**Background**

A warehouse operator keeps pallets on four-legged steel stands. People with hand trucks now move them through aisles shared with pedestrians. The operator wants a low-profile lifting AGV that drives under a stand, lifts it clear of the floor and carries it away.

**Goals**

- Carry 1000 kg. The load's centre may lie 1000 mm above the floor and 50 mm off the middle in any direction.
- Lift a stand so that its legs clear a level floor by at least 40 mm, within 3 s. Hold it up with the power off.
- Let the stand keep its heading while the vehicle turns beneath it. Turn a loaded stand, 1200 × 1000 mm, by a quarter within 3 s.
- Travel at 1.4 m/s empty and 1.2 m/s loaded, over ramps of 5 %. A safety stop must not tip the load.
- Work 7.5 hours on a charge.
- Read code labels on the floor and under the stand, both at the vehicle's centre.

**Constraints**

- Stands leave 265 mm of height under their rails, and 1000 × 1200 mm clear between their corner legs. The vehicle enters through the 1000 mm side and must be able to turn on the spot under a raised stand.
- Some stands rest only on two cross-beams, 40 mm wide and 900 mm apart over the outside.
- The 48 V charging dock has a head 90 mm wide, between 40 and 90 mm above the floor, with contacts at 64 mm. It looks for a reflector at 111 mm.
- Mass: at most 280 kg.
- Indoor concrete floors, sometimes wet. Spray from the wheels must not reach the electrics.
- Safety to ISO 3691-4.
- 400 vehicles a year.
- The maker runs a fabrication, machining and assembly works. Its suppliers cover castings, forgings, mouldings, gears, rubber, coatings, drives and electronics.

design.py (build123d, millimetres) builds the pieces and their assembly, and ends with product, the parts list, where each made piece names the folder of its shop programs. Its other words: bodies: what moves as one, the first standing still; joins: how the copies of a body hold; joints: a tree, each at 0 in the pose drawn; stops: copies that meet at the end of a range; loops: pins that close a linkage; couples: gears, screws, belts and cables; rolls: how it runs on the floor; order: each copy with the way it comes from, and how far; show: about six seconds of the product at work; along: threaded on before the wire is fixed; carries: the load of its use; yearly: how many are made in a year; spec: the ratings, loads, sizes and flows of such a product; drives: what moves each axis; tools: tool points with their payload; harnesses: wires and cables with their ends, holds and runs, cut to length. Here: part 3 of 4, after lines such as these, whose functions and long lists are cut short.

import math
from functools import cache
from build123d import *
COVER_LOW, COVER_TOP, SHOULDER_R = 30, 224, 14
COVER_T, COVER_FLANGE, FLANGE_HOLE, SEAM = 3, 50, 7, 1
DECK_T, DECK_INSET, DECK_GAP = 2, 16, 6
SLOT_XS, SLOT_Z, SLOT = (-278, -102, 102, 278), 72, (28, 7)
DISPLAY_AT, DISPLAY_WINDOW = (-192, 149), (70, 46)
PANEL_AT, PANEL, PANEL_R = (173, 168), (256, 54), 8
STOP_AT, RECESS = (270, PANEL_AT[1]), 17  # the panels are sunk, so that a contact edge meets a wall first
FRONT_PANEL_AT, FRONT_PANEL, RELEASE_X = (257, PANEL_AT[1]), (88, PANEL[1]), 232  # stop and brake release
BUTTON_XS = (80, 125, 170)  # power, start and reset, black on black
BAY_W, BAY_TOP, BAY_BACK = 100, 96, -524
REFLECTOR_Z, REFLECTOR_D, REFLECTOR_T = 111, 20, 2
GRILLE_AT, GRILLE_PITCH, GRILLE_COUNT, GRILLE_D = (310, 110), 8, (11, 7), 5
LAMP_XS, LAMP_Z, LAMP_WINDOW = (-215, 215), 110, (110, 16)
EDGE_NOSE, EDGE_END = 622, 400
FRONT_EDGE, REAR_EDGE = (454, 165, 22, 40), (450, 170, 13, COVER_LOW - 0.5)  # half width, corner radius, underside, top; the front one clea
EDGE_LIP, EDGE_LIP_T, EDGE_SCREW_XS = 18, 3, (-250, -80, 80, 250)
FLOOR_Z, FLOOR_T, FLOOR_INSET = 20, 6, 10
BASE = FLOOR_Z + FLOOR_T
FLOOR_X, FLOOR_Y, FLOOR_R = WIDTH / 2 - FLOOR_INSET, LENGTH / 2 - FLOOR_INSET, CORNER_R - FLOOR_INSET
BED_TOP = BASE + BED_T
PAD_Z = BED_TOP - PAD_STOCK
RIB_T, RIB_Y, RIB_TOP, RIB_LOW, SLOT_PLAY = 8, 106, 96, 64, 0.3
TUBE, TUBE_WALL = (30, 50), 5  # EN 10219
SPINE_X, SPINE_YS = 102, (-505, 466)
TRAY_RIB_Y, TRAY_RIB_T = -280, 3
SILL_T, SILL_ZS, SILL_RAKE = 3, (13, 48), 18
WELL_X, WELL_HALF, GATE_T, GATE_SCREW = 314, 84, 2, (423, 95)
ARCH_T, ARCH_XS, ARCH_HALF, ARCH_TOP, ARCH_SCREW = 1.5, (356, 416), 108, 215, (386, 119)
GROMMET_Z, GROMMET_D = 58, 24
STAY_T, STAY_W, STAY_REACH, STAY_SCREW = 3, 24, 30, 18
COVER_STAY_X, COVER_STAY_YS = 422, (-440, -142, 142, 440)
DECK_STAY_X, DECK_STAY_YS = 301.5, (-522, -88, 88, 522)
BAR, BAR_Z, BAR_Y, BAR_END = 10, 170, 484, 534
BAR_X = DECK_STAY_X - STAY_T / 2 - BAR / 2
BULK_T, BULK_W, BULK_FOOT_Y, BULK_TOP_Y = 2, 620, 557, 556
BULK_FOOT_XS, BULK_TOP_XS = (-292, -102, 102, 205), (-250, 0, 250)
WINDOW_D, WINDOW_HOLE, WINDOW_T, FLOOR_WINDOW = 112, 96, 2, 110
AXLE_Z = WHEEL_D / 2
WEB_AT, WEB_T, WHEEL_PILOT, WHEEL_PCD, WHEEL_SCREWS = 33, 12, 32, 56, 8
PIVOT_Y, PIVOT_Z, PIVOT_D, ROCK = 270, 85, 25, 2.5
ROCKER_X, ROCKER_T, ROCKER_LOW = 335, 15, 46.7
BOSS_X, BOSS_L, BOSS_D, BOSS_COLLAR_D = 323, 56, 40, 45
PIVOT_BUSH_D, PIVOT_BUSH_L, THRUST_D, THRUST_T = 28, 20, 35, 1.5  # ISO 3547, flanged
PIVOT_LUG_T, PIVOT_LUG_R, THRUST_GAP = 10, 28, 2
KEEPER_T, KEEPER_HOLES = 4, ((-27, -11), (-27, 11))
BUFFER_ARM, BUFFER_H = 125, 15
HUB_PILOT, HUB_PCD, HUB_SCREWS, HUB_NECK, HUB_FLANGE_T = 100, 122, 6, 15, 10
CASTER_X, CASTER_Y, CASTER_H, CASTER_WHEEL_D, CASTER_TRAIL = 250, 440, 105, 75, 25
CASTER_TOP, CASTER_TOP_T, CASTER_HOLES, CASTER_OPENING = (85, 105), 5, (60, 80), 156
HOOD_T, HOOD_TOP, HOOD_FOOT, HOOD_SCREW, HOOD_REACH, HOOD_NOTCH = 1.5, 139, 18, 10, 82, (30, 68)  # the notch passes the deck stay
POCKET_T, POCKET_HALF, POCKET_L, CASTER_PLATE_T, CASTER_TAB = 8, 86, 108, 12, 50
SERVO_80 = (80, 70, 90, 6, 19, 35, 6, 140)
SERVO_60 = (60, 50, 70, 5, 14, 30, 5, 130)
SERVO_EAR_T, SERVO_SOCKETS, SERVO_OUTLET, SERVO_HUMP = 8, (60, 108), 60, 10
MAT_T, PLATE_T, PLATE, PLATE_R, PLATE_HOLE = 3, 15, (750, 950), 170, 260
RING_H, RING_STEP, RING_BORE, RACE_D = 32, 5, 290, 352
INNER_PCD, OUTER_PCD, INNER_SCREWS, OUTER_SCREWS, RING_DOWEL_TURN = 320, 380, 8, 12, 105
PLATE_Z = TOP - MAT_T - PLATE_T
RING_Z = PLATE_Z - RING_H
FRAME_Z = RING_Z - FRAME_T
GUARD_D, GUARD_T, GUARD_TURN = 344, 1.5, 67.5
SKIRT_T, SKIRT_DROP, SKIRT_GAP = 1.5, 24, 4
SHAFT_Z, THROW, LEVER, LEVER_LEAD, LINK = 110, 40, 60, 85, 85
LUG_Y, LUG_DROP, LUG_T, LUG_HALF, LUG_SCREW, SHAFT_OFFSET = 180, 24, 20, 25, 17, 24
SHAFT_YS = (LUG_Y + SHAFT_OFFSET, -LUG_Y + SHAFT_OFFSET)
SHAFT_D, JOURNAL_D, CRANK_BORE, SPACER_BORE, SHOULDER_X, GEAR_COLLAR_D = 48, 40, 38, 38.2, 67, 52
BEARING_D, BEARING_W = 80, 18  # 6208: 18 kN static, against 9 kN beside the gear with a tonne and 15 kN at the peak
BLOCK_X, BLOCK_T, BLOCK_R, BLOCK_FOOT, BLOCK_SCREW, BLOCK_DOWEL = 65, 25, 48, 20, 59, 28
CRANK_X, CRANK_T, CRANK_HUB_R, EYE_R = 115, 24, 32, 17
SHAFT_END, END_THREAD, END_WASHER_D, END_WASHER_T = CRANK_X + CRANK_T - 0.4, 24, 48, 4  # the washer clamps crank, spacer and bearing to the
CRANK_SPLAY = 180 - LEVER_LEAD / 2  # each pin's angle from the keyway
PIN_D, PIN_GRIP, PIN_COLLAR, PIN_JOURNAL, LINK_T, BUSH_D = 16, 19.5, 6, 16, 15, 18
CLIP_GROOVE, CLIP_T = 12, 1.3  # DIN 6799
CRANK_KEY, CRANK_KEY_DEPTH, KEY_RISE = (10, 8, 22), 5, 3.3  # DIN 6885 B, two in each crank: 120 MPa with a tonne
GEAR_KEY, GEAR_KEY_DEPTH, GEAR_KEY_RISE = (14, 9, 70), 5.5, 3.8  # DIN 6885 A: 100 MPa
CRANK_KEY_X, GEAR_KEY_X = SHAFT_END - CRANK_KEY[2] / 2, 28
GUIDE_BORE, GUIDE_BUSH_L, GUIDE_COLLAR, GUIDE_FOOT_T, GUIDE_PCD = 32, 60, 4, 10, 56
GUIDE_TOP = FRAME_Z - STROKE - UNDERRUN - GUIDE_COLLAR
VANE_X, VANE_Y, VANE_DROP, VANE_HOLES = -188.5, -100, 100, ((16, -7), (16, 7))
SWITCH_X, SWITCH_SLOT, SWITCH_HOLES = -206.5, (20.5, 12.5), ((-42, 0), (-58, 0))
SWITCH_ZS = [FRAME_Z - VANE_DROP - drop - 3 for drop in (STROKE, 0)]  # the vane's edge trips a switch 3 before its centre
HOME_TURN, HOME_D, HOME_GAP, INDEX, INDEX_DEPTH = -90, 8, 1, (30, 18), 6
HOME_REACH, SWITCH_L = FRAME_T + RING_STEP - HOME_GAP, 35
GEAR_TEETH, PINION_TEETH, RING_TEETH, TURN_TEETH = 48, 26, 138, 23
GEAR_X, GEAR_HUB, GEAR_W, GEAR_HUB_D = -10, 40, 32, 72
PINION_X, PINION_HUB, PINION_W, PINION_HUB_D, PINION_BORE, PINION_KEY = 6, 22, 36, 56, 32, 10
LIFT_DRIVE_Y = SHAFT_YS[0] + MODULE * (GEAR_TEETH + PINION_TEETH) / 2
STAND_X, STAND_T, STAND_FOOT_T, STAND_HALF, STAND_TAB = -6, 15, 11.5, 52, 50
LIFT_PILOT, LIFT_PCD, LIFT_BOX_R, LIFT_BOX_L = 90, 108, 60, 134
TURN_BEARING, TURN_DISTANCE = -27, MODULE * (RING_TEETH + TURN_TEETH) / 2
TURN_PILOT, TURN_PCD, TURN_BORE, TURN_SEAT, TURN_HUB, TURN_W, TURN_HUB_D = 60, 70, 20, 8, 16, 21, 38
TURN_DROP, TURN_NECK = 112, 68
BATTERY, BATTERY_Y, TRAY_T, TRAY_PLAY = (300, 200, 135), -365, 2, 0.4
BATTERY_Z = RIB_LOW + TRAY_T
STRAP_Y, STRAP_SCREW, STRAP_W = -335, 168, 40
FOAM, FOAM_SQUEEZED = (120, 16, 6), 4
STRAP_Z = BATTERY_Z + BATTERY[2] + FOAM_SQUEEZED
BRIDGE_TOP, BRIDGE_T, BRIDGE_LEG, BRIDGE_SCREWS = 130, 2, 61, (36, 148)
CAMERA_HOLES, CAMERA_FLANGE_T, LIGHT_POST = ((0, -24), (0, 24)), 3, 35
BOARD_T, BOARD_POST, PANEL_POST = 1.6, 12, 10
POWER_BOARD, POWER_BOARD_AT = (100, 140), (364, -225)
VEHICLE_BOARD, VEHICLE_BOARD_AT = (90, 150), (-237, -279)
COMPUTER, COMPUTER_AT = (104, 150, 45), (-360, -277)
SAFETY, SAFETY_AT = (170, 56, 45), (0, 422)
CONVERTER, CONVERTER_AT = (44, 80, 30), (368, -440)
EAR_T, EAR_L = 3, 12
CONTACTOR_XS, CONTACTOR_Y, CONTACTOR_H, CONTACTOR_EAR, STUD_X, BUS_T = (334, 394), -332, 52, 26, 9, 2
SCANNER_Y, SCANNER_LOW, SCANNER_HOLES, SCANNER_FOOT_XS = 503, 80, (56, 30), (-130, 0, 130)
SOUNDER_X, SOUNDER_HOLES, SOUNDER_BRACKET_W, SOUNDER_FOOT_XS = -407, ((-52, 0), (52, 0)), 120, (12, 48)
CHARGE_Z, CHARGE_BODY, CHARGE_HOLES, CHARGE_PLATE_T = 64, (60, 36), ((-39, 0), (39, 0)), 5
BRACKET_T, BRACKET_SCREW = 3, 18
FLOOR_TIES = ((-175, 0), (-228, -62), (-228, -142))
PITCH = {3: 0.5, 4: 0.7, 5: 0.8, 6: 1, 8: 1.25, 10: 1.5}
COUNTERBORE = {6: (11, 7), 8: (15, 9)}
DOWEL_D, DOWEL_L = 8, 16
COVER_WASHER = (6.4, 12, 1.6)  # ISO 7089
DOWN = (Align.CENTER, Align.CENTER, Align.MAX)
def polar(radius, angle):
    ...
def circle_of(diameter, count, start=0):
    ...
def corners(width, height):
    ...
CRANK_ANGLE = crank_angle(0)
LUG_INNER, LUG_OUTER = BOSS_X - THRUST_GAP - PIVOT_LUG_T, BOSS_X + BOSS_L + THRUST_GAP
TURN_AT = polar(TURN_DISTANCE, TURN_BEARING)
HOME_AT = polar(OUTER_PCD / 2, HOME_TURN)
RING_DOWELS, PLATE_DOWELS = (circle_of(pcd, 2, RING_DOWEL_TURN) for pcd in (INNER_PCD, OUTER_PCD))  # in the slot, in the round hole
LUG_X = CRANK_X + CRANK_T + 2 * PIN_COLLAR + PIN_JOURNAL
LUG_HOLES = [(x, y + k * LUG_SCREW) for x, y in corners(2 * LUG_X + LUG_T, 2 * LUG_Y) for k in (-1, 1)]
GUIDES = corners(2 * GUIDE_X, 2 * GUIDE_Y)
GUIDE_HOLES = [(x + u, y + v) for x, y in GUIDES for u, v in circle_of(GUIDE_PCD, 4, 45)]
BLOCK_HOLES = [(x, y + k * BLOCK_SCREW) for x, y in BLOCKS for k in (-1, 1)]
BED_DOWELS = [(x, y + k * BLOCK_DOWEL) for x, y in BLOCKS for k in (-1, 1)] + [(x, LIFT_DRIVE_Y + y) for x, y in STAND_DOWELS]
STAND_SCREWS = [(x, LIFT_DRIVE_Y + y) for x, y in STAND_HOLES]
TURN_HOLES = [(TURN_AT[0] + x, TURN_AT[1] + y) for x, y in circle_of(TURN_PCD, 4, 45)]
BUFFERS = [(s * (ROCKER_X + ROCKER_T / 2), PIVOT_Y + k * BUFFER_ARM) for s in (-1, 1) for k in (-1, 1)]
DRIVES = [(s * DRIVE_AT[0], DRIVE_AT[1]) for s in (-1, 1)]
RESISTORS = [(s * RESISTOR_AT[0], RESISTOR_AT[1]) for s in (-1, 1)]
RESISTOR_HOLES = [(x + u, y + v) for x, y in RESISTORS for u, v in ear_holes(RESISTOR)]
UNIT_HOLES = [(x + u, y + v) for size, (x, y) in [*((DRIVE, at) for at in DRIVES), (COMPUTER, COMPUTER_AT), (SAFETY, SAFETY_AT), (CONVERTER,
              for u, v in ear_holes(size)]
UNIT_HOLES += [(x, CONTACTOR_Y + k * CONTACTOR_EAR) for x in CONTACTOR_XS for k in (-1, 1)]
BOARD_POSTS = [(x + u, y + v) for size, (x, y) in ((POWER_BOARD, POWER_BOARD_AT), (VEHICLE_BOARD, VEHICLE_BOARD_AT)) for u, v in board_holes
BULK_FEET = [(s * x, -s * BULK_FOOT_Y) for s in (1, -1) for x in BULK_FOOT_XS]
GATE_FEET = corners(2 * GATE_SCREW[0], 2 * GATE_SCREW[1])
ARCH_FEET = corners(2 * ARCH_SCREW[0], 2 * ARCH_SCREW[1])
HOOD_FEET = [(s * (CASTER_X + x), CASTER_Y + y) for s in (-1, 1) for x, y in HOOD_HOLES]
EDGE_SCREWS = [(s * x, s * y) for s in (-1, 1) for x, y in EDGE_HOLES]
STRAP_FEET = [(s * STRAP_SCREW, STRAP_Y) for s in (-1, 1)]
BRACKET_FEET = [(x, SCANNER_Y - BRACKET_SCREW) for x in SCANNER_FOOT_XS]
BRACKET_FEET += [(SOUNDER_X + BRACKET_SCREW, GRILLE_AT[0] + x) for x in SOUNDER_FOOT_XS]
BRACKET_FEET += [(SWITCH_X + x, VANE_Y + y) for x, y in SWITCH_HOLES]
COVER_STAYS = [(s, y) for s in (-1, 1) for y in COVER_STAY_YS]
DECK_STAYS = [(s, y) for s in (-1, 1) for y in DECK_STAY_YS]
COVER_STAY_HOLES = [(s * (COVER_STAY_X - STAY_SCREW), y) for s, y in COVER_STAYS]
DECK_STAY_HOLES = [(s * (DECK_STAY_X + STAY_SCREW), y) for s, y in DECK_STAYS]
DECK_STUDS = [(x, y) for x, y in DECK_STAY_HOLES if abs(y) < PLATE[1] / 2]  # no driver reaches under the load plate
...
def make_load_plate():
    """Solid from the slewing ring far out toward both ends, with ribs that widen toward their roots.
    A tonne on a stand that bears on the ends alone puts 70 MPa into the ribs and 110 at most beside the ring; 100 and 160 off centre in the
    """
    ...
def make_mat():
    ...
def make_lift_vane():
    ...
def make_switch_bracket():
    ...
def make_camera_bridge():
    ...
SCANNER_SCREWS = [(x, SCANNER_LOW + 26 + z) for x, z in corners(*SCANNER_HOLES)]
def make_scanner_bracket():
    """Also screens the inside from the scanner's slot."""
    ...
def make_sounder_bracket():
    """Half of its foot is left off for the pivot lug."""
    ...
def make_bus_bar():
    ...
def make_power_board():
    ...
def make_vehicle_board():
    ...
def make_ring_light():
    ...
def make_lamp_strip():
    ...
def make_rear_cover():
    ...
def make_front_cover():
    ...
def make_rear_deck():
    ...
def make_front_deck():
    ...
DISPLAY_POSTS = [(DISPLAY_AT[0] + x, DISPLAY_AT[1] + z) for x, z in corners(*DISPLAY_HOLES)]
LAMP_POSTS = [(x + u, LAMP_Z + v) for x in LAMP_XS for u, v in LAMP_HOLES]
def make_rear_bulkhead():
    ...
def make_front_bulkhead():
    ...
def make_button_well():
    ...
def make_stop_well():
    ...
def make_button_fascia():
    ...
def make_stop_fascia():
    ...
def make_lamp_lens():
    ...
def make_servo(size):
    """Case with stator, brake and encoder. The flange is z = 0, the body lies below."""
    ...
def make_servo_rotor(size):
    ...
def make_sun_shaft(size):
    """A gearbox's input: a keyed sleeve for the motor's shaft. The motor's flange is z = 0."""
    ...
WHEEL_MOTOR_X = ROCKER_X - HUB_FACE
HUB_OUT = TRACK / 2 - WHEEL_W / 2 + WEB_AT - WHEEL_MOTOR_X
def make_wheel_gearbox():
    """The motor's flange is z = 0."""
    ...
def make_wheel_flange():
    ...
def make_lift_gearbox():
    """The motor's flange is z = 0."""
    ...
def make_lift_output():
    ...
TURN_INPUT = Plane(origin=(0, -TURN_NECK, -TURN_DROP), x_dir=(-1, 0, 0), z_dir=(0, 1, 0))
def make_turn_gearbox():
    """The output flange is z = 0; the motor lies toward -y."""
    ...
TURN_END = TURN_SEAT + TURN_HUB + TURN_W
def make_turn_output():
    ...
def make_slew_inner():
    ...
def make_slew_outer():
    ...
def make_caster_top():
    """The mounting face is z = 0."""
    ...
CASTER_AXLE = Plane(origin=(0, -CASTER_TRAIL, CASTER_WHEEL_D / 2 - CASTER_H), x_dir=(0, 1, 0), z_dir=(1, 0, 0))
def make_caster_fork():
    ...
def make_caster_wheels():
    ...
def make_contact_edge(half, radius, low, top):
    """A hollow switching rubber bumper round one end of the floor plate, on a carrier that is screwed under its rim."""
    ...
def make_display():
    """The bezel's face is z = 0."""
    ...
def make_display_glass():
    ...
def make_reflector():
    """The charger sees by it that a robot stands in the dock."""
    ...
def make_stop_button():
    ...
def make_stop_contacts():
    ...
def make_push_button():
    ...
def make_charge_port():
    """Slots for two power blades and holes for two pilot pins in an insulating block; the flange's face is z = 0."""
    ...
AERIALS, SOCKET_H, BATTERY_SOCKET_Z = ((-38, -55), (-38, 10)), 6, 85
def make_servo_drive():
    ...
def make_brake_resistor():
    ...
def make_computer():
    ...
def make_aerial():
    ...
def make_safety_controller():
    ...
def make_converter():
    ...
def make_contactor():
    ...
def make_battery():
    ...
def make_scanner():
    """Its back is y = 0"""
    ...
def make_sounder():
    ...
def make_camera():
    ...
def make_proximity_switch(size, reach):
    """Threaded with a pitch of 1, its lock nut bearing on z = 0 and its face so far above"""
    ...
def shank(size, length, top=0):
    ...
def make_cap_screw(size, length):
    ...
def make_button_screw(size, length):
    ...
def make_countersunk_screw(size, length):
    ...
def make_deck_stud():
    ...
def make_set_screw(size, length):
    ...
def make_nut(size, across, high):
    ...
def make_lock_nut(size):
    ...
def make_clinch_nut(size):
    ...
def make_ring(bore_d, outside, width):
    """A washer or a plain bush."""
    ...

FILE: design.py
def make_pivot_bush():
    with BuildPart() as part:
        disc(PIVOT_BUSH_D, -PIVOT_BUSH_L, 0)
        disc(THRUST_D, 0, THRUST_T)
        bore(PIVOT_D, -PIVOT_BUSH_L, THRUST_T)
    return part.part


def ball_track(play):
    r, z = 27 + play, BEARING_W / 2
    return turned((0, 0), (r, 0), (r, z - 3), (r + 3, z), (r, z + 3), (r, BEARING_W), (0, BEARING_W))


def make_bearing_inner():
    with BuildPart() as part:
        add(ball_track(0))
        bore(JOURNAL_D, 0, BEARING_W)
    return part.part


def make_bearing_outer():
    with BuildPart() as part:
        disc(BEARING_D, 0, BEARING_W)
        add(ball_track(0.05), mode=Mode.SUBTRACT)
    return part.part


def make_hex_post(length, stud):
    """An M3 spacer, with a stud below or tapped at both ends."""
    with BuildPart() as part:
        hexagon(5.5, 0, length)
        bore(3, length - 7, length)
        if stud:
            shank(3, stud)
        else:
            bore(3, 0, 8)
    return part.part


def make_dowel():
    r, end = DOWEL_D / 2, DOWEL_L
    with BuildPart() as part:
        add(turned((0, 0), (r - 0.8, 0), (r, 0.8), (r, end - 0.8), (r - 0.8, end), (0, end)))
    return part.part


def make_e_clip():
    """Open toward +x."""
    with BuildPart() as part:
        disc(23, 0, CLIP_T)
        bore(CLIP_GROOVE, 0, CLIP_T)
        block(12, 10.2, 0, CLIP_T, [(6, 0)], Mode.SUBTRACT)
    return part.part


def make_key(size, round_ends):
    """Along z, its underside on x = 0."""
    width, height, length = size
    with BuildPart() as part:
        with BuildSketch(Plane.YZ):
            SlotOverall(length, width, rotation=90) if round_ends else Rectangle(width, length)
        extrude(amount=height)
    return part.part


def make_buffer():
    with BuildPart() as part:
        add(turned((0, 0), (10, 0), (10, BUFFER_H, 3), (0, BUFFER_H)))
        shank(6, FLOOR_T)
    return part.part


def make_grommet():
    r = GROMMET_D / 2
    with BuildPart() as part:
        add(turned((r - 3, -2, 1), (r + 3, -2, 1), (r + 3, 0), (r, 0), (r, RIB_T), (r + 1, RIB_T), (r + 1, RIB_T + 1), (r, RIB_T + 3), (r - 3, RIB_T + 3, 1)))
    return part.part


def make_battery_pad():
    """Drawn at its free thickness, into the battery that it presses on."""
    with BuildPart() as part:
        Box(*FOAM, align=DOWN)
    return part.part


def make_tie_mount():
    with BuildPart() as part:
        pad(19, 19, 2, 0, 1.5)
        block(9, 9, 1.5, 5)
        block(9, 5, 1.5, 3.5, mode=Mode.SUBTRACT)
        block(5, 9, 1.5, 3.5, mode=Mode.SUBTRACT)
    return part.part


# ---------------------------------------------------------------- where each copy stands; left comes before right, front before rear

SIDES = (-1, 1)
FLIP, ABOUT = Rot(180, 0, 0), Rot(0, 0, 180)
REAR_WALL, FRONT_WALL = WALL.location, ABOUT * WALL.location


def outward(side, x, y=0, z=0, turn=0):
    """On that side of the robot, with z pointing outward and x at an angle from +y toward +z."""
    return Plane(origin=(side * x, y, z), x_dir=(0, *polar(1, turn)), z_dir=(side, 0, 0)).location


def lengthwise(side, x, thickness, y=0, z=0, turn=0):
    """For a plate drawn in y and z, whose inner face is so far from the middle."""
    return outward(1, x if side > 0 else -x - thickness, y, z, turn)


def crosswise(y, thickness, z=0):
    return Pos(0, y + thickness / 2, z) * Plane.XZ.location


def facing(side):
    return Location() if side > 0 else ABOUT


def at_each(points, z, frames=(Location(),), then=Location()):
    return [frame * Pos(x, y, z) * then for frame in frames for x, y in points]


def on_frame_edge(screws):
    return [Pos(0, 0, FRAME_Z) * Plane(origin=mouth, z_dir=out).offset(SKIRT_T).location for mouth, out in screws]


def meshing(bearing, wheel_turn, wheel_teeth, pinion_teeth):
    """The turn of a pinion that stands at that bearing from its wheel, within one pitch."""
    return (bearing + 180 - 180 / pinion_teeth + (bearing - wheel_turn) * wheel_teeth / pinion_teeth) % (360 / pinion_teeth)


KEY_ANGLE = CRANK_ANGLE + CRANK_SPLAY
THROW_AT, LEVER_AT = polar(THROW, CRANK_ANGLE), polar(LEVER, CRANK_ANGLE - LEVER_LEAD)
LINK_ANGLE = math.degrees(math.atan2(FRAME_Z - LUG_DROP - SHAFT_Z - THROW_AT[1], -SHAFT_OFFSET - THROW_AT[0]))
LIFT_PINION_TURN = meshing(0, KEY_ANGLE, GEAR_TEETH, PINION_TEETH) + 6 * 360 / PINION_TEETH  # its set screw looks up
TURN_PINION_TURN = meshing(TURN_BEARING, 0, RING_TEETH, TURN_TEETH)
SHAFT_ENDS = [(s, y) for y in SHAFT_YS for s in SIDES]
EYE_SEAT = PIN_COLLAR + (PIN_JOURNAL - LINK_T) / 2
THROW_PINS = [outward(s, CRANK_X + CRANK_T, y + THROW_AT[0], SHAFT_Z + THROW_AT[1], LINK_ANGLE) for s, y in SHAFT_ENDS]
LEVER_PINS = [outward(s, CRANK_X, y + LEVER_AT[0], SHAFT_Z + LEVER_AT[1], 180) * FLIP for s, y in SHAFT_ENDS]
LUG_PINS = [outward(s, LUG_X, y - SHAFT_OFFSET, FRAME_Z - LUG_DROP, -90) * FLIP for s, y in SHAFT_ENDS]
PINS = THROW_PINS + LEVER_PINS + LUG_PINS
SHAFTS = [outward(1, 0, y, SHAFT_Z, KEY_ANGLE) for y in SHAFT_YS]
WHEEL_DRIVES = [outward(s, WHEEL_MOTOR_X, 0, AXLE_Z, -90 * s) for s in SIDES]
WHEELS = [drive * Pos(0, 0, HUB_OUT - WEB_AT) for drive in WHEEL_DRIVES]
LIFT_DRIVE = outward(1, STAND_X - LIFT_BOX_L, LIFT_DRIVE_Y, SHAFT_Z)
LIFT_PINION = outward(1, PINION_X, LIFT_DRIVE_Y, SHAFT_Z, LIFT_PINION_TURN)
TURN_DRIVE = Pos(*TURN_AT, FRAME_Z)
TURN_SHAFT, TURN_MOTOR = TURN_DRIVE * Rot(0, 0, TURN_PINION_TURN), TURN_DRIVE * TURN_INPUT.location
CASTERS = [Pos(s * CASTER_X, y, CASTER_H) for y in (CASTER_Y, -CASTER_Y) for s in SIDES]
CAMERAS = [Pos(0, 0, BRIDGE_TOP), Pos(0, 0, BRIDGE_TOP - BRIDGE_T) * FLIP]
LIGHT_Z = CAMERA_FLANGE_T + LIGHT_POST
CHARGE_PORT = Pos(0, BAY_BACK + CHARGE_PLATE_T, CHARGE_Z) * Plane.XZ.location
SOUNDER = outward(-1, -SOUNDER_X, *GRILLE_AT)
CONTACTOR_STUDS = [(x + k * STUD_X, CONTACTOR_Y) for x in CONTACTOR_XS for k in SIDES]
WALLS, MIDDLE = (FRONT_WALL, REAR_WALL), [(0, 0)]
PUSH_BUTTONS = at_each([(x, PANEL_AT[1]) for x in BUTTON_XS], -RECESS, [REAR_WALL]) + at_each([(RELEASE_X, PANEL_AT[1])], -RECESS, [FRONT_WALL])
LUG_TAB = 1.2  # a ring terminal under its nut

AT = {
    # chassis
    "Floor plate": [Pos(0, 0, FLOOR_Z)],
    "Lift bed": [Pos(0, 0, BASE)],
    "Spine": [lengthwise(s, SPINE_X, RIB_T) for s in SIDES],
    "Pivot rib": [crosswise(RIB_Y, RIB_T)],
    "Torque tube": [Pos(s * (SPINE_X + RIB_T + LUG_INNER) / 2, RIB_Y + (RIB_T + TUBE[0]) / 2, BASE + TUBE[1] / 2) for s in SIDES],
    "Cross rib": [crosswise(-CASTER_Y, RIB_T, BASE)],
    "Tray rib": [crosswise(TRAY_RIB_Y, TRAY_RIB_T)],
    "Sill": [lengthwise(s, FLOOR_X, SILL_T, k * (EDGE_END + WELL_HALF) / 2) for k in (1, -1) for s in SIDES],
    "Pivot cheek": [lengthwise(s, LUG_INNER, PIVOT_LUG_T, PIVOT_Y, PIVOT_Z) for s in SIDES],
    "Fork web": [Pos(0, PIVOT_Y) * facing(s) * crosswise(0, RIB_T) for s in SIDES],
    "Pivot lug": [lengthwise(s, LUG_OUTER, PIVOT_LUG_T, PIVOT_Y, PIVOT_Z) for s in SIDES],
    "Caster pocket": [Pos(s * CASTER_X, -CASTER_Y, BASE) for s in SIDES],
    "Splash wall": [Pos(s * CASTER_X, POCKET_L / 2 - CASTER_Y, BASE) for s in SIDES],
    "Cover stay": [Pos(s * COVER_STAY_X, y, BASE) * facing(-s) for s, y in COVER_STAYS],
    "Deck stay": [Pos(s * DECK_STAY_X, y, BASE) * facing(s) for s, y in DECK_STAYS],
    "Stay nut": at_each(COVER_STAY_HOLES, COVER_TOP - COVER_T - STAY_T, then=FLIP) + at_each(DECK_STAY_HOLES, COVER_TOP - STAY_T, then=FLIP),
    "Battery tray": [Pos(0, BATTERY_Y, RIB_LOW)],
    "Charge hood": [Pos(0, (BAY_BACK - FLOOR_Y - 4) / 2, BASE)],
    "Charge plate": [CHARGE_PORT],
    "Grommet": [lengthwise(-1, SPINE_X, RIB_T, 0, GROMMET_Z)],
    "Front contact edge": [ABOUT],
    "Rear contact edge": [Location()],
    "Edge screw": at_each(EDGE_SCREWS, FLOOR_Z - EDGE_LIP_T + 0.07, then=FLIP),
    # running gear
    "Buffer": at_each(BUFFERS, BASE),
    "Rocker": [lengthwise(s, ROCKER_X, ROCKER_T) for s in SIDES],
    "Caster plate": [Pos(s * CASTER_X, CASTER_Y, CASTER_H) * facing(s) for s in SIDES],
    "Pivot boss": [outward(s, BOSS_X, PIVOT_Y, PIVOT_Z) for s in SIDES],
    "Pivot bush": [outward(s, BOSS_X, PIVOT_Y, PIVOT_Z) * mouth for s in SIDES for mouth in (FLIP, Pos(0, 0, BOSS_L))],
    "Pivot pin": [outward(s, LUG_INNER, PIVOT_Y, PIVOT_Z) for s in SIDES],
    "Keeper": [outward(s, LUG_OUTER + PIVOT_LUG_T, PIVOT_Y, PIVOT_Z) for s in SIDES],
    "Keeper screw": at_each(KEEPER_HOLES, KEEPER_T, [outward(s, LUG_OUTER + PIVOT_LUG_T, PIVOT_Y, PIVOT_Z) for s in SIDES]),
    "Wheel gearbox": WHEEL_DRIVES,
    "Wheel flange": WHEEL_DRIVES,
    "Wheel sun shaft": WHEEL_DRIVES,
    "Wheel gearbox screw": at_each(circle_of(HUB_PCD, HUB_SCREWS), HUB_NECK, WHEEL_DRIVES, FLIP),
    "Wheel motor": WHEEL_DRIVES,
    "Wheel rotor": WHEEL_DRIVES,
    "Motor screw": at_each(circle_of(SERVO_80[2], 4, 45), -SERVO_EAR_T, [*WHEEL_DRIVES, LIFT_DRIVE], FLIP),
    "Wheel hub": WHEELS,
    "Tyre": WHEELS,
    "Wheel screw": at_each(circle_of(WHEEL_PCD, WHEEL_SCREWS), WEB_AT + WEB_T, WHEELS),
    "Wheel gate": [facing(s) for s in SIDES],
    "Gate screw": at_each(GATE_FEET, BASE + GATE_T),
    "Wheel arch": [facing(s) for s in SIDES],
    "Arch screw": at_each(ARCH_FEET, BASE + ARCH_T),
    "Left caster hood": [Pos(-CASTER_X, CASTER_Y)],
    "Right caster hood": [Pos(CASTER_X, CASTER_Y)],
    "Hood screw": at_each(HOOD_FEET, BASE + HOOD_T),
    "Caster top": CASTERS,
    "Caster fork": CASTERS,
    "Caster wheels": [caster * CASTER_AXLE.location for caster in CASTERS],
    "Front caster screw": at_each(corners(*CASTER_HOLES), CASTER_PLATE_T, CASTERS[:2]),
    "Caster screw": at_each(corners(*CASTER_HOLES), POCKET_T, CASTERS[2:]),

    "Caster nut": at_each(corners(*CASTER_HOLES), -CASTER_TOP_T, CASTERS, FLIP),
    # lift
    "Bed dowel": at_each(BED_DOWELS, PAD_Z - DOWEL_L / 2),
    "Front crankshaft": SHAFTS[:1],
    "Rear crankshaft": SHAFTS[1:],
    "Bearing inner": [outward(s, SHOULDER_X, y, SHAFT_Z) for s, y in SHAFT_ENDS],
    "Bearing outer": [outward(s, SHOULDER_X, y, SHAFT_Z) for s, y in SHAFT_ENDS],
    "Bearing block": [outward(s, BLOCK_X, y, SHAFT_Z, 90 - 90 * s) for s, y in SHAFT_ENDS],
    "Block screw": at_each(BLOCK_HOLES, PAD_Z + BLOCK_FOOT),
    "Shaft spacer": [outward(s, SHOULDER_X + BEARING_W, y, SHAFT_Z) for s, y in SHAFT_ENDS],
    "Crank key": [shaft * half * Pos(CRANK_BORE / 2 - CRANK_KEY_DEPTH, 0, s * CRANK_KEY_X) for shaft in SHAFTS for s in SIDES for half in (Location(), ABOUT)],
    "Crank": [lengthwise(s, CRANK_X, CRANK_T, y, SHAFT_Z, KEY_ANGLE) for s, y in SHAFT_ENDS],
    "End washer": [outward(s, CRANK_X + CRANK_T, y, SHAFT_Z) for s, y in SHAFT_ENDS],
    "End screw": [outward(s, CRANK_X + CRANK_T + END_WASHER_T, y, SHAFT_Z) for s, y in SHAFT_ENDS],
    "Gear key": [SHAFTS[0] * Pos(SHAFT_D / 2 - GEAR_KEY_DEPTH, 0, GEAR_KEY_X)],
    "Lift gear": [SHAFTS[0] * Pos(0, 0, GEAR_X)],
    "Gear set screw": [SHAFTS[0] * Pos(SHAFT_D / 2 - GEAR_KEY_DEPTH + GEAR_KEY[1] + 10, 0, GEAR_X + GEAR_HUB / 2) * Rot(0, 90, 0)],
    "Link pin": PINS,
    "Link bush": at_each(MIDDLE, EYE_SEAT, PINS),
    "Pin clip": at_each(MIDDLE, PIN_COLLAR + PIN_JOURNAL, PINS),
    "Lift link": at_each([(LINK / 2, 0)], EYE_SEAT, THROW_PINS),
    "Coupling rod": at_each([(LUG_Y, 0)], EYE_SEAT, LEVER_PINS[:2]),
    "Lift lug": [lengthwise(s, LUG_X, LUG_T, y - SHAFT_OFFSET, FRAME_Z - LUG_DROP) for s, y in SHAFT_ENDS],
    "Gear stand foot": [Pos(0, LIFT_DRIVE_Y, PAD_Z)],
    "Gear stand": [outward(1, STAND_X, LIFT_DRIVE_Y, SHAFT_Z)],
    "Stand screw": at_each(STAND_SCREWS, PAD_Z + STAND_FOOT_T),
    "Lift gearbox": [LIFT_DRIVE],
    "Lift output": [LIFT_DRIVE * Rot(0, 0, LIFT_PINION_TURN)],
    "Lift sun shaft": [LIFT_DRIVE],
    "Lift gearbox screw": at_each(circle_of(LIFT_PCD, 4, 45), LIFT_BOX_L + STAND_T, [LIFT_DRIVE]),
    "Lift motor": [LIFT_DRIVE],
    "Lift rotor": [LIFT_DRIVE],
    "Lift pinion": [LIFT_PINION],
    "Pinion set screw": [LIFT_PINION * Pos(PINION_BORE / 2 + 11, 0, PINION_HUB / 2) * Rot(0, 90, 0)],
    "Guide socket": at_each(GUIDES, PAD_Z),
    "Guide bush": at_each(GUIDES, GUIDE_TOP),
    "Guide post": at_each(GUIDES, POST_LOW),
    "Guide screw": at_each(GUIDE_HOLES, PAD_Z + GUIDE_FOOT_T),
    "Lift frame": [Pos(0, 0, FRAME_Z)],
    "Front skirt": [Pos(0, 0, FRAME_Z)],
    "Rear skirt": [Pos(0, 0, FRAME_Z)],
    "Skirt screw": on_frame_edge(SKIRT_SCREWS),
    "Lug screw": at_each(LUG_HOLES, RING_Z - COUNTERBORE[8][1]),
    "Post screw": at_each(GUIDES, RING_Z - COUNTERBORE[8][1]),
    "Lift vane": [Pos(VANE_X, VANE_Y, FRAME_Z)],
    "Vane screw": at_each(VANE_HOLES, FRAME_Z - BRACKET_T, [Pos(VANE_X, VANE_Y)], FLIP),
    "Switch bracket": [Pos(SWITCH_X, VANE_Y, BASE)],
    "Limit switch": [outward(1, SWITCH_X - BRACKET_T / 2, VANE_Y, z) for z in SWITCH_ZS],
    "Switch nut": [outward(1, SWITCH_X + BRACKET_T / 2, VANE_Y, z) for z in SWITCH_ZS],
    # turntable
    "Turn gearbox": [TURN_DRIVE],
    "Turn output": [TURN_SHAFT],
    "Turn sun shaft": [TURN_MOTOR],
    "Turn gearbox screw": at_each(TURN_HOLES, RING_Z - COUNTERBORE[6][1]),
    "Turn motor": [TURN_MOTOR],
    "Turn rotor": [TURN_MOTOR],
    "Turn motor screw": at_each(circle_of(SERVO_60[2], 4, 45), -SERVO_EAR_T, [TURN_MOTOR], FLIP),
    "Turn pinion": [TURN_SHAFT * Pos(0, 0, TURN_SEAT)],
    "Pinion washer": [TURN_SHAFT * Pos(0, 0, TURN_END)],
    "Pinion screw": [TURN_SHAFT * Pos(0, 0, TURN_END + 2)],
    "Pinion guard": [Pos(0, 0, FRAME_Z)],
    "Pinion guard screw": on_frame_edge(EAR_SCREWS),
    "Home switch": [Pos(*HOME_AT, FRAME_Z)],
    "Ring dowel": at_each(RING_DOWELS, RING_Z - DOWEL_L / 2),
    "Slew inner": [Pos(0, 0, RING_Z)],
    "Slew outer": [Pos(0, 0, RING_Z)],
    "Ring screw": at_each(circle_of(INNER_PCD, INNER_SCREWS), PLATE_Z - RING_STEP - COUNTERBORE[8][1]),
    "Centre guard": [Pos(0, 0, PLATE_Z - RING_STEP)],
    "Guard screw": at_each(circle_of(INNER_PCD, 4, GUARD_TURN), PLATE_Z - RING_STEP + GUARD_T),
    "Camera window": [Pos(0, 0, PLATE_Z - RING_STEP + GUARD_T), Pos(0, 0, BED_TOP)],
    "Plate dowel": at_each(PLATE_DOWELS, PLATE_Z - DOWEL_L / 2),
    "Load plate": [Pos(0, 0, PLATE_Z)],
    "Plate screw": at_each(circle_of(OUTER_PCD, OUTER_SCREWS), PLATE_Z + PLATE_T - 0.04),
    "Mat": [Pos(0, 0, PLATE_Z + PLATE_T)],
    # electrics
    "Camera bridge": [Pos(0, 0, BED_TOP)],
    "Bridge screw": at_each(corners(*BRIDGE_SCREWS), BED_TOP + BRIDGE_T),
    "Camera": CAMERAS,
    "Upper light post": at_each(CAMERA_HOLES, CAMERA_FLANGE_T, CAMERAS[:1]),
    "Lower light post": at_each(CAMERA_HOLES, CAMERA_FLANGE_T, CAMERAS[1:]),
    "Ring light": at_each(MIDDLE, LIGHT_Z, CAMERAS),
    "Light screw": at_each(CAMERA_HOLES, LIGHT_Z + BOARD_T, CAMERAS),
    "Battery": [Pos(0, BATTERY_Y, BATTERY_Z)],
    "Battery strap": [Pos(0, STRAP_Y, BASE)],
    "Battery pad": [*[outward(s, BATTERY[0] / 2 + FOAM_SQUEEZED, STRAP_Y, BATTERY_Z + BATTERY[2] / 2, 90) for s in SIDES],
                    *[Pos(s * BATTERY[0] / 4, STRAP_Y, STRAP_Z) for s in SIDES]],
    "Strap screw": at_each(STRAP_FEET, BASE + TRAY_T),
    "Servo drive": [Pos(x, y, BASE) * facing(x) for x, y in DRIVES],
    "Brake resistor": [Pos(x, y, BASE) * facing(x) for x, y in RESISTORS],
    "Resistor screw": at_each(RESISTOR_HOLES, BASE + EAR_T),
    "Computer": [Pos(*COMPUTER_AT, BASE)],
    "Aerial": at_each(AERIALS, BASE + COMPUTER[2], [Pos(*COMPUTER_AT)]),
    "Safety controller": [Pos(*SAFETY_AT, BASE)],
    "Converter": [Pos(*CONVERTER_AT, BASE)],
    "Contactor": [Pos(x, CONTACTOR_Y, BASE) for x in CONTACTOR_XS],
    "Unit screw": at_each(UNIT_HOLES, BASE + EAR_T),
    "Bus bar": [Pos(sum(CONTACTOR_XS) / 2, CONTACTOR_Y, BASE + CONTACTOR_H)],
    "Terminal nut": [Pos(x, y, BASE + CONTACTOR_H + under) for (x, y), under in zip(CONTACTOR_STUDS, (LUG_TAB, BUS_T, BUS_T, LUG_TAB))],
    "Board post": at_each(BOARD_POSTS, BASE),
    "Power board": [Pos(*POWER_BOARD_AT, BASE + BOARD_POST)],
    "Vehicle board": [Pos(*VEHICLE_BOARD_AT, BASE + BOARD_POST)],
    "Board screw": at_each(BOARD_POSTS, BASE + BOARD_POST + BOARD_T),
    "Charge port": [CHARGE_PORT],
    "Port screw": at_each(CHARGE_HOLES, -EAR_T, [CHARGE_PORT], FLIP),
    "Scanner bracket": [Pos(0, SCANNER_Y, BASE)],
    "Scanner": [Pos(0, SCANNER_Y, SCANNER_LOW)],
    "Scanner screw": at_each(SCANNER_SCREWS, BRACKET_T - SCANNER_Y, [Plane.XZ.location]),
    "Sounder bracket": [Pos(SOUNDER_X, GRILLE_AT[0], BASE) * Rot(0, 0, 90)],
    "Sounder": [SOUNDER],
    "Sounder screw": at_each(SOUNDER_HOLES, EAR_T, [SOUNDER]),
    "Sounder nut": at_each(SOUNDER_HOLES, -BRACKET_T, [SOUNDER], FLIP),
    "Bracket screw": at_each(BRACKET_FEET, BASE + BRACKET_T),
    "Tie mount": [*at_each(FLOOR_TIES, BASE), TURN_MOTOR * Pos(0, SERVO_60[0] / 2, 12 - SERVO_60[7]) * Rot(-90, 0, 0)],
    "Side bar": [Pos(s * BAR_X, 0, BAR_Z) for s in SIDES],
    "Cross bar": [Pos(0, y, BAR_Z) for y in (BAR_Y, -BAR_Y)],
    "Cross bar screw": [outward(s, BAR_X + BAR / 2, y, BAR_Z) for s in SIDES for y in (BAR_Y, -BAR_Y)],
    "Side bar screw": [outward(s, DECK_STAY_X + STAY_T / 2, y, BAR_Z) for s, y in DECK_STAYS],
    # ends and covers
    "Front bulkhead": [ABOUT],
    "Rear bulkhead": [Location()],
    "Bulkhead screw": at_each(BULK_FEET, BASE + BULK_T),
    "Wall nut": at_each([(x, SLOT_Z) for x in SLOT_XS], -BULK_T, WALLS, FLIP),
    "Flange nut": at_each([(x, -BULK_TOP_Y) for x in BULK_TOP_XS], COVER_TOP - COVER_T - BULK_T, (ABOUT, Location()), FLIP),
    "Panel standoff": at_each(LAMP_POSTS, 0, [FRONT_WALL], FLIP) + at_each(DISPLAY_POSTS, 0, [REAR_WALL], FLIP),
    "Lamp strip": at_each([(x, LAMP_Z) for x in LAMP_XS], -PANEL_POST - BOARD_T, [FRONT_WALL]),
    "Lamp lens": at_each([(x, LAMP_Z) for x in LAMP_XS], 0, [FRONT_WALL]),
    "Display": at_each([DISPLAY_AT], 0, [REAR_WALL]),
    "Display glass": at_each([DISPLAY_AT], 0, [REAR_WALL]),
    "Panel screw": at_each(LAMP_POSTS, -PANEL_POST - BOARD_T, [FRONT_WALL], FLIP) + at_each(DISPLAY_POSTS, -PANEL_POST - BOARD_T, [REAR_WALL], FLIP),
    "Stop well": at_each([FRONT_PANEL_AT], -RECESS, [FRONT_WALL]),
    "Button well": at_each([PANEL_AT], -RECESS, [REAR_WALL]),
    "Stop fascia": at_each([FRONT_PANEL_AT], -RECESS, [FRONT_WALL]),
    "Button fascia": at_each([PANEL_AT], -RECESS, [REAR_WALL]),
    "Stop collar": at_each([STOP_AT], WINDOW_T - RECESS, WALLS),
    "Stop button": at_each([STOP_AT], WINDOW_T + 1 - RECESS, WALLS),
    "Stop contacts": at_each([STOP_AT], -BULK_T - RECESS, WALLS),
    "Push button": at_each(MIDDLE, WINDOW_T, PUSH_BUTTONS),
    "Button nut": at_each(MIDDLE, -BULK_T, PUSH_BUTTONS, FLIP),
    "Front cover": [ABOUT],
    "Rear cover": [Location()],
    "Dock reflector": at_each([(0, REFLECTOR_Z)], COVER_T, [REAR_WALL]),
    "Cover washer": at_each([(x, SLOT_Z) for x in SLOT_XS], COVER_T, WALLS),
    "Cover screw": at_each([(x, SLOT_Z) for x in SLOT_XS], COVER_T + COVER_WASHER[2], WALLS),
    "Front deck": [Pos(0, 0, COVER_TOP)],
    "Rear deck": [Pos(0, 0, COVER_TOP)],
    "Rim screw": at_each(FLANGE_HOLES, COVER_TOP + DECK_T),
    "Deck screw": at_each(DECK_SCREWS, COVER_TOP + DECK_T),
    "Deck stud": at_each(DECK_STUDS, COVER_TOP),
}


def placed(piece, name):
    return [place * piece for place in AT[name]]


if __name__ == "__main__":
    assembly = Compound(children=[
        *placed(make_floor_plate(), "Floor plate"),  # Floor plate
        *placed(make_lift_bed(), "Lift bed"),  # Lift bed
        *placed(make_spine(), "Spine"),  # Spine
        *placed(make_pivot_rib(), "Pivot rib"),  # Pivot rib
        *placed(make_torque_tube(), "Torque tube"),  # Torque tube
        *placed(make_cross_rib(), "Cross rib"),  # Cross rib
        *placed(make_tray_rib(), "Tray rib"),  # Tray rib
        *placed(make_sill(), "Sill"),  # Sill
        *placed(make_pivot_cheek(), "Pivot cheek"),  # Pivot cheek
        *placed(make_fork_web(), "Fork web"),  # Fork web
        *placed(make_pivot_lug(), "Pivot lug"),  # Pivot lug
        *placed(make_caster_pocket(), "Caster pocket"),  # Caster pocket
        *placed(make_splash_wall(), "Splash wall"),  # Splash wall
        *placed(make_cover_stay(), "Cover stay"),  # Cover stay
        *placed(make_deck_stay(), "Deck stay"),  # Deck stay
        *placed(make_clinch_nut(5), "Stay nut"),  # Stay nut
        *placed(make_battery_tray(), "Battery tray"),  # Battery tray
        *placed(make_charge_hood(), "Charge hood"),  # Charge hood
        *placed(make_charge_plate(), "Charge plate"),  # Charge plate
        *placed(make_grommet(), "Grommet"),  # Grommet
        *placed(make_contact_edge(*FRONT_EDGE), "Front contact edge"),  # Front contact edge
        *placed(make_contact_edge(*REAR_EDGE), "Rear contact edge"),  # Rear contact edge
        *placed(make_countersunk_screw(4, 8), "Edge screw"),  # Edge screw
        *placed(make_buffer(), "Buffer"),  # Buffer
        *placed(make_rocker(), "Rocker"),  # Rocker
        *placed(make_caster_plate(), "Caster plate"),  # Caster plate
        *placed(make_pivot_boss(), "Pivot boss"),  # Pivot boss
        *placed(make_pivot_bush(), "Pivot bush"),  # Pivot bush
        *placed(make_pivot_pin(), "Pivot pin"),  # Pivot pin
        *placed(make_keeper(), "Keeper"),  # Keeper
        *placed(make_cap_screw(6, 12), "Keeper screw"),  # Keeper screw
        *placed(make_wheel_gearbox(), "Wheel gearbox"),  # Wheel gearbox
        *placed(make_wheel_flange(), "Wheel flange"),  # Wheel flange
        *placed(make_sun_shaft(SERVO_80), "Wheel sun shaft"),  # Wheel sun shaft
        *placed(make_cap_screw(8, 25), "Wheel gearbox screw"),  # Wheel gearbox screw
        *placed(make_servo(SERVO_80), "Wheel motor"),  # Wheel motor
        *placed(make_servo_rotor(SERVO_80), "Wheel rotor"),  # Wheel rotor
        *placed(make_cap_screw(6, 20), "Motor screw"),  # Motor screw
        *placed(make_wheel_hub(), "Wheel hub"),  # Wheel hub
        *placed(make_tyre(), "Tyre"),  # Tyre
        *placed(make_cap_screw(8, 25), "Wheel screw"),  # Wheel screw
        *placed(make_wheel_gate(), "Wheel gate"),  # Wheel gate
        *placed(make_cap_screw(5, 8), "Gate screw"),  # Gate screw
        *placed(make_wheel_arch(), "Wheel arch"),  # Wheel arch
        *placed(make_cap_screw(5, 8), "Arch screw"),  # Arch screw
        *placed(make_left_caster_hood(), "Left caster hood"),  # Left caster hood
        *placed(make_right_caster_hood(), "Right caster hood"),  # Right caster hood
        *placed(make_cap_screw(5, 8), "Hood screw"),  # Hood screw
        *placed(make_caster_top(), "Caster top"),  # Caster top
        *placed(make_caster_fork(), "Caster fork"),  # Caster fork
        *placed(make_caster_wheels(), "Caster wheels"),  # Caster wheels
        *placed(make_cap_screw(8, 30), "Front caster screw"),  # Front caster screw
        *placed(make_cap_screw(8, 25), "Caster screw"),  # Caster screw
        *placed(make_lock_nut(8), "Caster nut"),  # Caster nut
        *placed(make_dowel(), "Bed dowel"),  # Bed dowel
        *placed(make_front_crankshaft(), "Front crankshaft"),  # Front crankshaft
        *placed(make_rear_crankshaft(), "Rear crankshaft"),  # Rear crankshaft
        *placed(make_bearing_inner(), "Bearing inner"),  # Bearing inner
        *placed(make_bearing_outer(), "Bearing outer"),  # Bearing outer
        *placed(make_bearing_block(), "Bearing block"),  # Bearing block
        *placed(make_cap_screw(10, 30), "Block screw"),  # Block screw
        *placed(make_shaft_spacer(), "Shaft spacer"),  # Shaft spacer
        *placed(make_key(CRANK_KEY, False), "Crank key"),  # Crank key
        *placed(make_crank(), "Crank"),  # Crank
        *placed(make_end_washer(), "End washer"),  # End washer
        *placed(make_cap_screw(10, 25), "End screw"),  # End screw
        *placed(make_key(GEAR_KEY, True), "Gear key"),  # Gear key
        *placed(make_lift_gear(), "Lift gear"),  # Lift gear
        *placed(make_set_screw(8, 10), "Gear set screw"),  # Gear set screw
        *placed(make_link_pin(), "Link pin"),  # Link pin
        *placed(make_ring(PIN_D, BUSH_D, LINK_T), "Link bush"),  # Link bush
        *placed(make_e_clip(), "Pin clip"),  # Pin clip
        *placed(make_lift_link(), "Lift link"),  # Lift link
        *placed(make_coupling_rod(), "Coupling rod"),  # Coupling rod
        *placed(make_lift_lug(), "Lift lug"),  # Lift lug
        *placed(make_gear_stand_foot(), "Gear stand foot"),  # Gear stand foot
        *placed(make_gear_stand(), "Gear stand"),  # Gear stand
        *placed(make_cap_screw(10, 25), "Stand screw"),  # Stand screw
        *placed(make_lift_gearbox(), "Lift gearbox"),  # Lift gearbox
        *placed(make_lift_output(), "Lift output"),  # Lift output
        *placed(make_sun_shaft(SERVO_80), "Lift sun shaft"),  # Lift sun shaft
        *placed(make_cap_screw(8, 25), "Lift gearbox screw"),  # Lift gearbox screw
        *placed(make_servo(SERVO_80), "Lift motor"),  # Lift motor
        *placed(make_servo_rotor(SERVO_80), "Lift rotor"),  # Lift rotor
        *placed(make_lift_pinion(), "Lift pinion"),  # Lift pinion
        *placed(make_set_screw(6, 8), "Pinion set screw"),  # Pinion set screw
        *placed(make_guide_socket(), "Guide socket"),  # Guide socket
        *placed(make_guide_bush(), "Guide bush"),  # Guide bush
        *placed(make_guide_post(), "Guide post"),  # Guide post
        *placed(make_cap_screw(6, 20), "Guide screw"),  # Guide screw
        *placed(make_lift_frame(), "Lift frame"),  # Lift frame
        *placed(make_front_skirt(), "Front skirt"),  # Front skirt
        *placed(make_rear_skirt(), "Rear skirt"),  # Rear skirt
        *placed(make_button_screw(4, 8), "Skirt screw"),  # Skirt screw
        *placed(make_cap_screw(8, 25), "Lug screw"),  # Lug screw
        *placed(make_cap_screw(8, 20), "Post screw"),  # Post screw
        *placed(make_lift_vane(), "Lift vane"),  # Lift vane
        *placed(make_cap_screw(5, 12), "Vane screw"),  # Vane screw
        *placed(make_switch_bracket(), "Switch bracket"),  # Switch bracket
        *placed(make_proximity_switch(12, 16), "Limit switch"),  # Limit switch
        *placed(make_nut(12, 17, 4), "Switch nut"),  # Switch nut
        *placed(make_turn_gearbox(), "Turn gearbox"),  # Turn gearbox
        *placed(make_turn_output(), "Turn output"),  # Turn output
        *placed(make_sun_shaft(SERVO_60), "Turn sun shaft"),  # Turn sun shaft
        *placed(make_cap_screw(6, 25), "Turn gearbox screw"),  # Turn gearbox screw
        *placed(make_servo(SERVO_60), "Turn motor"),  # Turn motor
        *placed(make_servo_rotor(SERVO_60), "Turn rotor"),  # Turn rotor
        *placed(make_cap_screw(5, 20), "Turn motor screw"),  # Turn motor screw
        *placed(make_turn_pinion(), "Turn pinion"),  # Turn pinion
        *placed(make_ring(6.4, 30, 2), "Pinion washer"),  # Pinion washer
        *placed(make_button_screw(6, 16), "Pinion screw"),  # Pinion screw
        *placed(make_pinion_guard(), "Pinion guard"),  # Pinion guard
        *placed(make_button_screw(4, 8), "Pinion guard screw"),  # Pinion guard screw
        *placed(make_proximity_switch(HOME_D, HOME_REACH), "Home switch"),  # Home switch
        *placed(make_dowel(), "Ring dowel"),  # Ring dowel
        *placed(make_slew_inner(), "Slew inner"),  # Slew inner
        *placed(make_slew_outer(), "Slew outer"),  # Slew outer
        *placed(make_cap_screw(8, 35), "Ring screw"),  # Ring screw
        *placed(make_centre_guard(), "Centre guard"),  # Centre guard
        *placed(make_button_screw(4, 8), "Guard screw"),  # Guard screw
        *placed(make_camera_window(), "Camera window"),  # Camera window
        *placed(make_dowel(), "Plate dowel"),  # Plate dowel
        *placed(make_load_plate(), "Load plate"),  # Load plate
        *placed(make_countersunk_screw(8, 30), "Plate screw"),  # Plate screw
        *placed(make_mat(), "Mat"),  # Mat
        *placed(make_camera_bridge(), "Camera bridge"),  # Camera bridge
        *placed(make_cap_screw(4, 8), "Bridge screw"),  # Bridge screw
        *placed(make_camera(), "Camera"),  # Camera
        *placed(make_hex_post(LIGHT_POST, 14), "Upper light post"),  # Upper light post
        *placed(make_hex_post(LIGHT_POST, 0), "Lower light post"),  # Lower light post
        *placed(make_ring_light(), "Ring light"),  # Ring light
        *placed(make_cap_screw(3, 6), "Light screw"),  # Light screw
        *placed(make_battery(), "Battery"),  # Battery
        *placed(make_battery_strap(), "Battery strap"),  # Battery strap
        *placed(make_battery_pad(), "Battery pad"),  # Battery pad
        *placed(make_button_screw(6, 8), "Strap screw"),  # Strap screw
        *placed(make_servo_drive(), "Servo drive"),  # Servo drive
        *placed(make_brake_resistor(), "Brake resistor"),  # Brake resistor
        *placed(make_cap_screw(4, 8), "Resistor screw"),  # Resistor screw
        *placed(make_computer(), "Computer"),  # Computer
        *placed(make_aerial(), "Aerial"),  # Aerial
        *placed(make_safety_controller(), "Safety controller"),  # Safety controller
        *placed(make_converter(), "Converter"),  # Converter
        *placed(make_contactor(), "Contactor"),  # Contactor
        *placed(make_cap_screw(4, 8), "Unit screw"),  # Unit screw
        *placed(make_bus_bar(), "Bus bar"),  # Bus bar
        *placed(make_lock_nut(5), "Terminal nut"),  # Terminal nut
        *placed(make_hex_post(BOARD_POST, 6), "Board post"),  # Board post
        *placed(make_power_board(), "Power board"),  # Power board
        *placed(make_vehicle_board(), "Vehicle board"),  # Vehicle board
        *placed(make_cap_screw(3, 6), "Board screw"),  # Board screw
        *placed(make_charge_port(), "Charge port"),  # Charge port
        *placed(make_cap_screw(4, 8), "Port screw"),  # Port screw
        *placed(make_scanner_bracket(), "Scanner bracket"),  # Scanner bracket
        *placed(make_scanner(), "Scanner"),  # Scanner
        *placed(make_cap_screw(4, 10), "Scanner screw"),  # Scanner screw
        *placed(make_sounder_bracket(), "Sounder bracket"),  # Sounder bracket
        *placed(make_sounder(), "Sounder"),  # Sounder
        *placed(make_cap_screw(4, 12), "Sounder screw"),  # Sounder screw
        *placed(make_lock_nut(4), "Sounder nut"),  # Sounder nut
        *placed(make_cap_screw(5, 8), "Bracket screw"),  # Bracket screw
        *placed(make_tie_mount(), "Tie mount"),  # Tie mount
        *placed(make_side_bar(), "Side bar"),  # Side bar
        *placed(make_cross_bar(), "Cross bar"),  # Cross bar
        *placed(make_cap_screw(4, 20), "Cross bar screw"),  # Cross bar screw
        *placed(make_cap_screw(4, 12), "Side bar screw"),  # Side bar screw
        *placed(make_front_bulkhead(), "Front bulkhead"),  # Front bulkhead
        *placed(make_rear_bulkhead(), "Rear bulkhead"),  # Rear bulkhead
        *placed(make_button_screw(6, 8), "Bulkhead screw"),  # Bulkhead screw
        *placed(make_clinch_nut(6), "Wall nut"),  # Wall nut
        *placed(make_clinch_nut(5), "Flange nut"),  # Flange nut
        *placed(make_ring(3, 4.2, PANEL_POST), "Panel standoff"),  # Panel standoff
        *placed(make_lamp_strip(), "Lamp strip"),  # Lamp strip
        *placed(make_lamp_lens(), "Lamp lens"),  # Lamp lens
        *placed(make_display(), "Display"),  # Display
        *placed(make_display_glass(), "Display glass"),  # Display glass
        *placed(make_cap_screw(3, 6), "Panel screw"),  # Panel screw
        *placed(make_stop_well(), "Stop well"),  # Stop well
        *placed(make_button_well(), "Button well"),  # Button well
        *placed(make_stop_fascia(), "Stop fascia"),  # Stop fascia
        *placed(make_button_fascia(), "Button fascia"),  # Button fascia
        *placed(make_ring(22.3, 38, 1), "Stop collar"),  # Stop collar
        *placed(make_stop_button(), "Stop button"),  # Stop button
        *placed(make_stop_contacts(), "Stop contacts"),  # Stop contacts

        *placed(make_push_button(), "Push button"),  # Push button
        *placed(make_nut(16, 19, 3), "Button nut"),  # Button nut
        *placed(make_front_cover(), "Front cover"),  # Front cover
        *placed(make_rear_cover(), "Rear cover"),  # Rear cover
        *placed(make_reflector(), "Dock reflector"),  # Dock reflector
        *placed(make_ring(*COVER_WASHER), "Cover washer"),  # Cover washer
        *placed(make_button_screw(6, 12), "Cover screw"),  # Cover screw
        *placed(make_front_deck(), "Front deck"),  # Front deck
        *placed(make_rear_deck(), "Rear deck"),  # Rear deck
        *placed(make_button_screw(5, 12), "Rim screw"),  # Rim screw
        *placed(make_button_screw(5, 8), "Deck screw"),  # Deck screw
        *placed(make_deck_stud(), "Deck stud"),  # Deck stud
    ])


# ---------------------------------------------------------------- the product

def copies(name, *numbers):
    """The names of all copies of a piece, or of those with these numbers."""
    return [f"{name}-{k}" for k in numbers or range(1, len(AT[name]) + 1)]


def every(*names):
    return [copy for name in names for copy in copies(name)]


def nth(name, k, size):
    """The k-th set of so many copies."""
    return copies(name, *range(size * (k - 1) + 1, size * k + 1))


def place_of(copy):
    name, _, number = copy.rpartition("-")
    return AT[name][int(number) - 1]


def point(copy, *local):
    return [round(v, 3) for v in (place_of(copy) * Pos(*local or (0, 0, 0))).position]


def way(copy, *local):
    return [round(v, 5) for v in (place_of(copy) * Pos(*local)).position - place_of(copy).position]


def made(material, finish, *names):
    return {name: {"folder": name.lower().replace(" ", "_"), "material": material, "finish": finish} for name in names}


def unit(bought, finish, grams, threads=None, **more):
    return {"bought": bought, "finish": finish, "grams": grams, **({"threads": threads} if threads else {}), **more}


def thread(size, places, z0, z1, male=False, pitch=None):
    return [{"male": male, "d": size, "pitch": pitch or PITCH[size], "from": [x, y, z0], "to": [x, y, z1]} for x, y in places]


BLACK, ORANGE, DECK_BLACK, GREY = "#1c1c1e paint", "#f8761f paint", "#242222 paint", "#3a3d40 paint"
WHEEL_SERVO = "servo motor 48 V 750 W 2.39 Nm 3000 rpm 19 A, frame 80, with 24 V brake and 17-bit safety encoder"
LIFT_SERVO = "servo motor 48 V 750 W 2.39 Nm 3000 rpm 19 A, frame 80, with 24 V brake and multi-turn absolute encoder"
TURN_SERVO = "servo motor 48 V 400 W 1.27 Nm 3000 rpm 10 A, frame 60, with 24 V brake, 17-bit encoder and flexing leads"
WHEEL_BOX = "planetary wheel hub gearbox 20:1, 150 Nm, 7 kN radial, with double output bearing and lip seal"
LIFT_BOX = "planetary gearbox 160:1, size 120, 290 Nm, tapered roller output bearings for 9 kN radial, sealed, keyed shaft 32 x 58"
TURN_BOX = "right-angle planetary gearbox 50:1, size 80, 110 Nm, reinforced output bearings for 3.5 kN radial, sealed, keyed shaft 20"
SLEW = "sealed four-point slewing ring bearing 290 x 420 x 32, outer teeth module 3, z 138, holes and index pocket to order"
CASTER = "twin-wheel swivel castor 75 mm, polyurethane, 105 high, plate 85 x 105, 400 kg"
BEARING = "ball bearing 6208-2RS C3, 40 x 80 x 18"
SCREEN = "serial colour LCD 2.7 inch, 5 V 0.5 W"
STOP = "emergency stop button 22 mm, twist release, 2 NC contacts 24 V 3 A"
PUSH = "flush push button 16 mm, 2 NO contacts 24 V 2 A, with nut"
PROXIMITY = "inductive proximity switch M12x1, 24 V NPN, 4 mm, with lock nut and lead"

PIECES = {
    **made("mild steel S235", BLACK, "Floor plate", "Lift bed", "Tray rib", "Sill", "Pivot cheek", "Fork web", "Pivot lug", "Caster pocket", "Cover stay", "Deck stay", "Charge plate"),
    **made("structural steel S355", BLACK, "Spine", "Pivot rib", "Torque tube", "Cross rib"),
    **made("steel DC01", BLACK, "Battery tray", "Charge hood", "Front bulkhead", "Rear bulkhead", "Stop well", "Button well", "Centre guard", "Camera bridge", "Wheel gate", "Splash wall"),
    **made("mild steel S235", GREY, "Rocker", "Pivot boss", "Caster plate", "Gear stand", "Gear stand foot"),
    **made("mild steel S235", "zinc steel", "Keeper", "Bearing block", "Shaft spacer", "Switch bracket"),
    **made("steel DC01", "zinc steel", "Battery strap", "Pinion guard"),
    **made("mild steel S235", "blackened steel", "Lift vane"),
    **made("structural steel S355", "blackened steel", "Crank", "Lift link", "Coupling rod", "Lift lug", "End washer"),
    **made("alloy steel 42CrMo4", "steel", "Pivot pin", "Front crankshaft", "Rear crankshaft", "Link pin", "Lift gear", "Lift pinion", "Turn pinion", "Guide post"),
    **made("aluminium 6061-T6", "aluminium", "Wheel hub", "Guide socket", "Side bar", "Cross bar"),
    **made("aluminium 6061-T6", BLACK, "Lift frame", "Load plate"),
    **made("aluminium 5052-H32", BLACK, "Scanner bracket", "Sounder bracket", "Front skirt", "Rear skirt", "Wheel arch", "Left caster hood", "Right caster hood"),
    **made("aluminium 5052-H32", DECK_BLACK, "Front deck", "Rear deck"),
    **made("phosphor bronze", "bronze", "Guide bush"),
    **made("copper", "copper", "Bus bar"),
    **made("TPU", "#2b2b2b plastic", "Tyre"),
    **made("rubber NBR", "black rubber", "Mat"),
    **made("ABS V0", ORANGE, "Front cover", "Rear cover"),
    **made("acrylic", "#303032 plastic", "Button fascia", "Stop fascia"),
    **made("acrylic", "clear", "Camera window", "Lamp lens"),
    **made("FR4", "green", "Power board", "Vehicle board", "Ring light", "Lamp strip"),
    "Wheel motor": unit(WHEEL_SERVO, "black paint", 2400),
    "Wheel rotor": unit(WHEEL_SERVO, "steel", 800),
    "Lift motor": unit(LIFT_SERVO, "black paint", 2400),
    "Lift rotor": unit(LIFT_SERVO, "steel", 800),
    "Turn motor": unit(TURN_SERVO, "black paint", 1300),
    "Turn rotor": unit(TURN_SERVO, "steel", 400),
    "Wheel gearbox": unit(WHEEL_BOX, "aluminium", 2600, thread(6, circle_of(SERVO_80[2], 4, 45), 0, 14)),
    "Wheel flange": unit(WHEEL_BOX, "steel", 1500, thread(8, circle_of(WHEEL_PCD, WHEEL_SCREWS), HUB_OUT, HUB_OUT - 16)),
    "Wheel sun shaft": unit(WHEEL_BOX, "steel", 120),
    "Lift gearbox": unit(LIFT_BOX, "aluminium", 7200, thread(6, circle_of(SERVO_80[2], 4, 45), 0, 14) + thread(8, circle_of(LIFT_PCD, 4, 45), LIFT_BOX_L, LIFT_BOX_L - 14)),
    "Lift output": unit(LIFT_BOX, "steel", 1900),
    "Lift sun shaft": unit(LIFT_BOX, "steel", 120),
    "Turn gearbox": unit(TURN_BOX, "aluminium", 3800, thread(6, circle_of(TURN_PCD, 4, 45), 0, -14) + [
        {"male": False, "d": 5, "pitch": PITCH[5], "from": [x, -TURN_NECK, z - TURN_DROP], "to": [x, 14 - TURN_NECK, z - TURN_DROP]} for x, z in circle_of(SERVO_60[2], 4, 45)]),
    "Turn output": unit(TURN_BOX, "steel", 850, thread(6, MIDDLE, TURN_END - 1, TURN_END - 17)),
    "Turn sun shaft": unit(TURN_BOX, "steel", 80),
    "Slew inner": unit(SLEW, "blackened steel", 7200, thread(4, circle_of(INNER_PCD, 4, GUARD_TURN), RING_H - RING_STEP, RING_H - RING_STEP - 10)),
    "Slew outer": unit(SLEW, "blackened steel", 7900, thread(8, circle_of(OUTER_PCD, OUTER_SCREWS), RING_H, RING_H - 17)),
    "Caster top": unit(CASTER, "zinc steel", 600),
    "Caster fork": unit(CASTER, "zinc steel", 550),
    "Caster wheels": unit(CASTER, "#2b2b2b plastic", 500, material="polyurethane"),
    "Bearing inner": unit(BEARING, "steel", 140),
    "Bearing outer": unit(BEARING, "steel", 230),
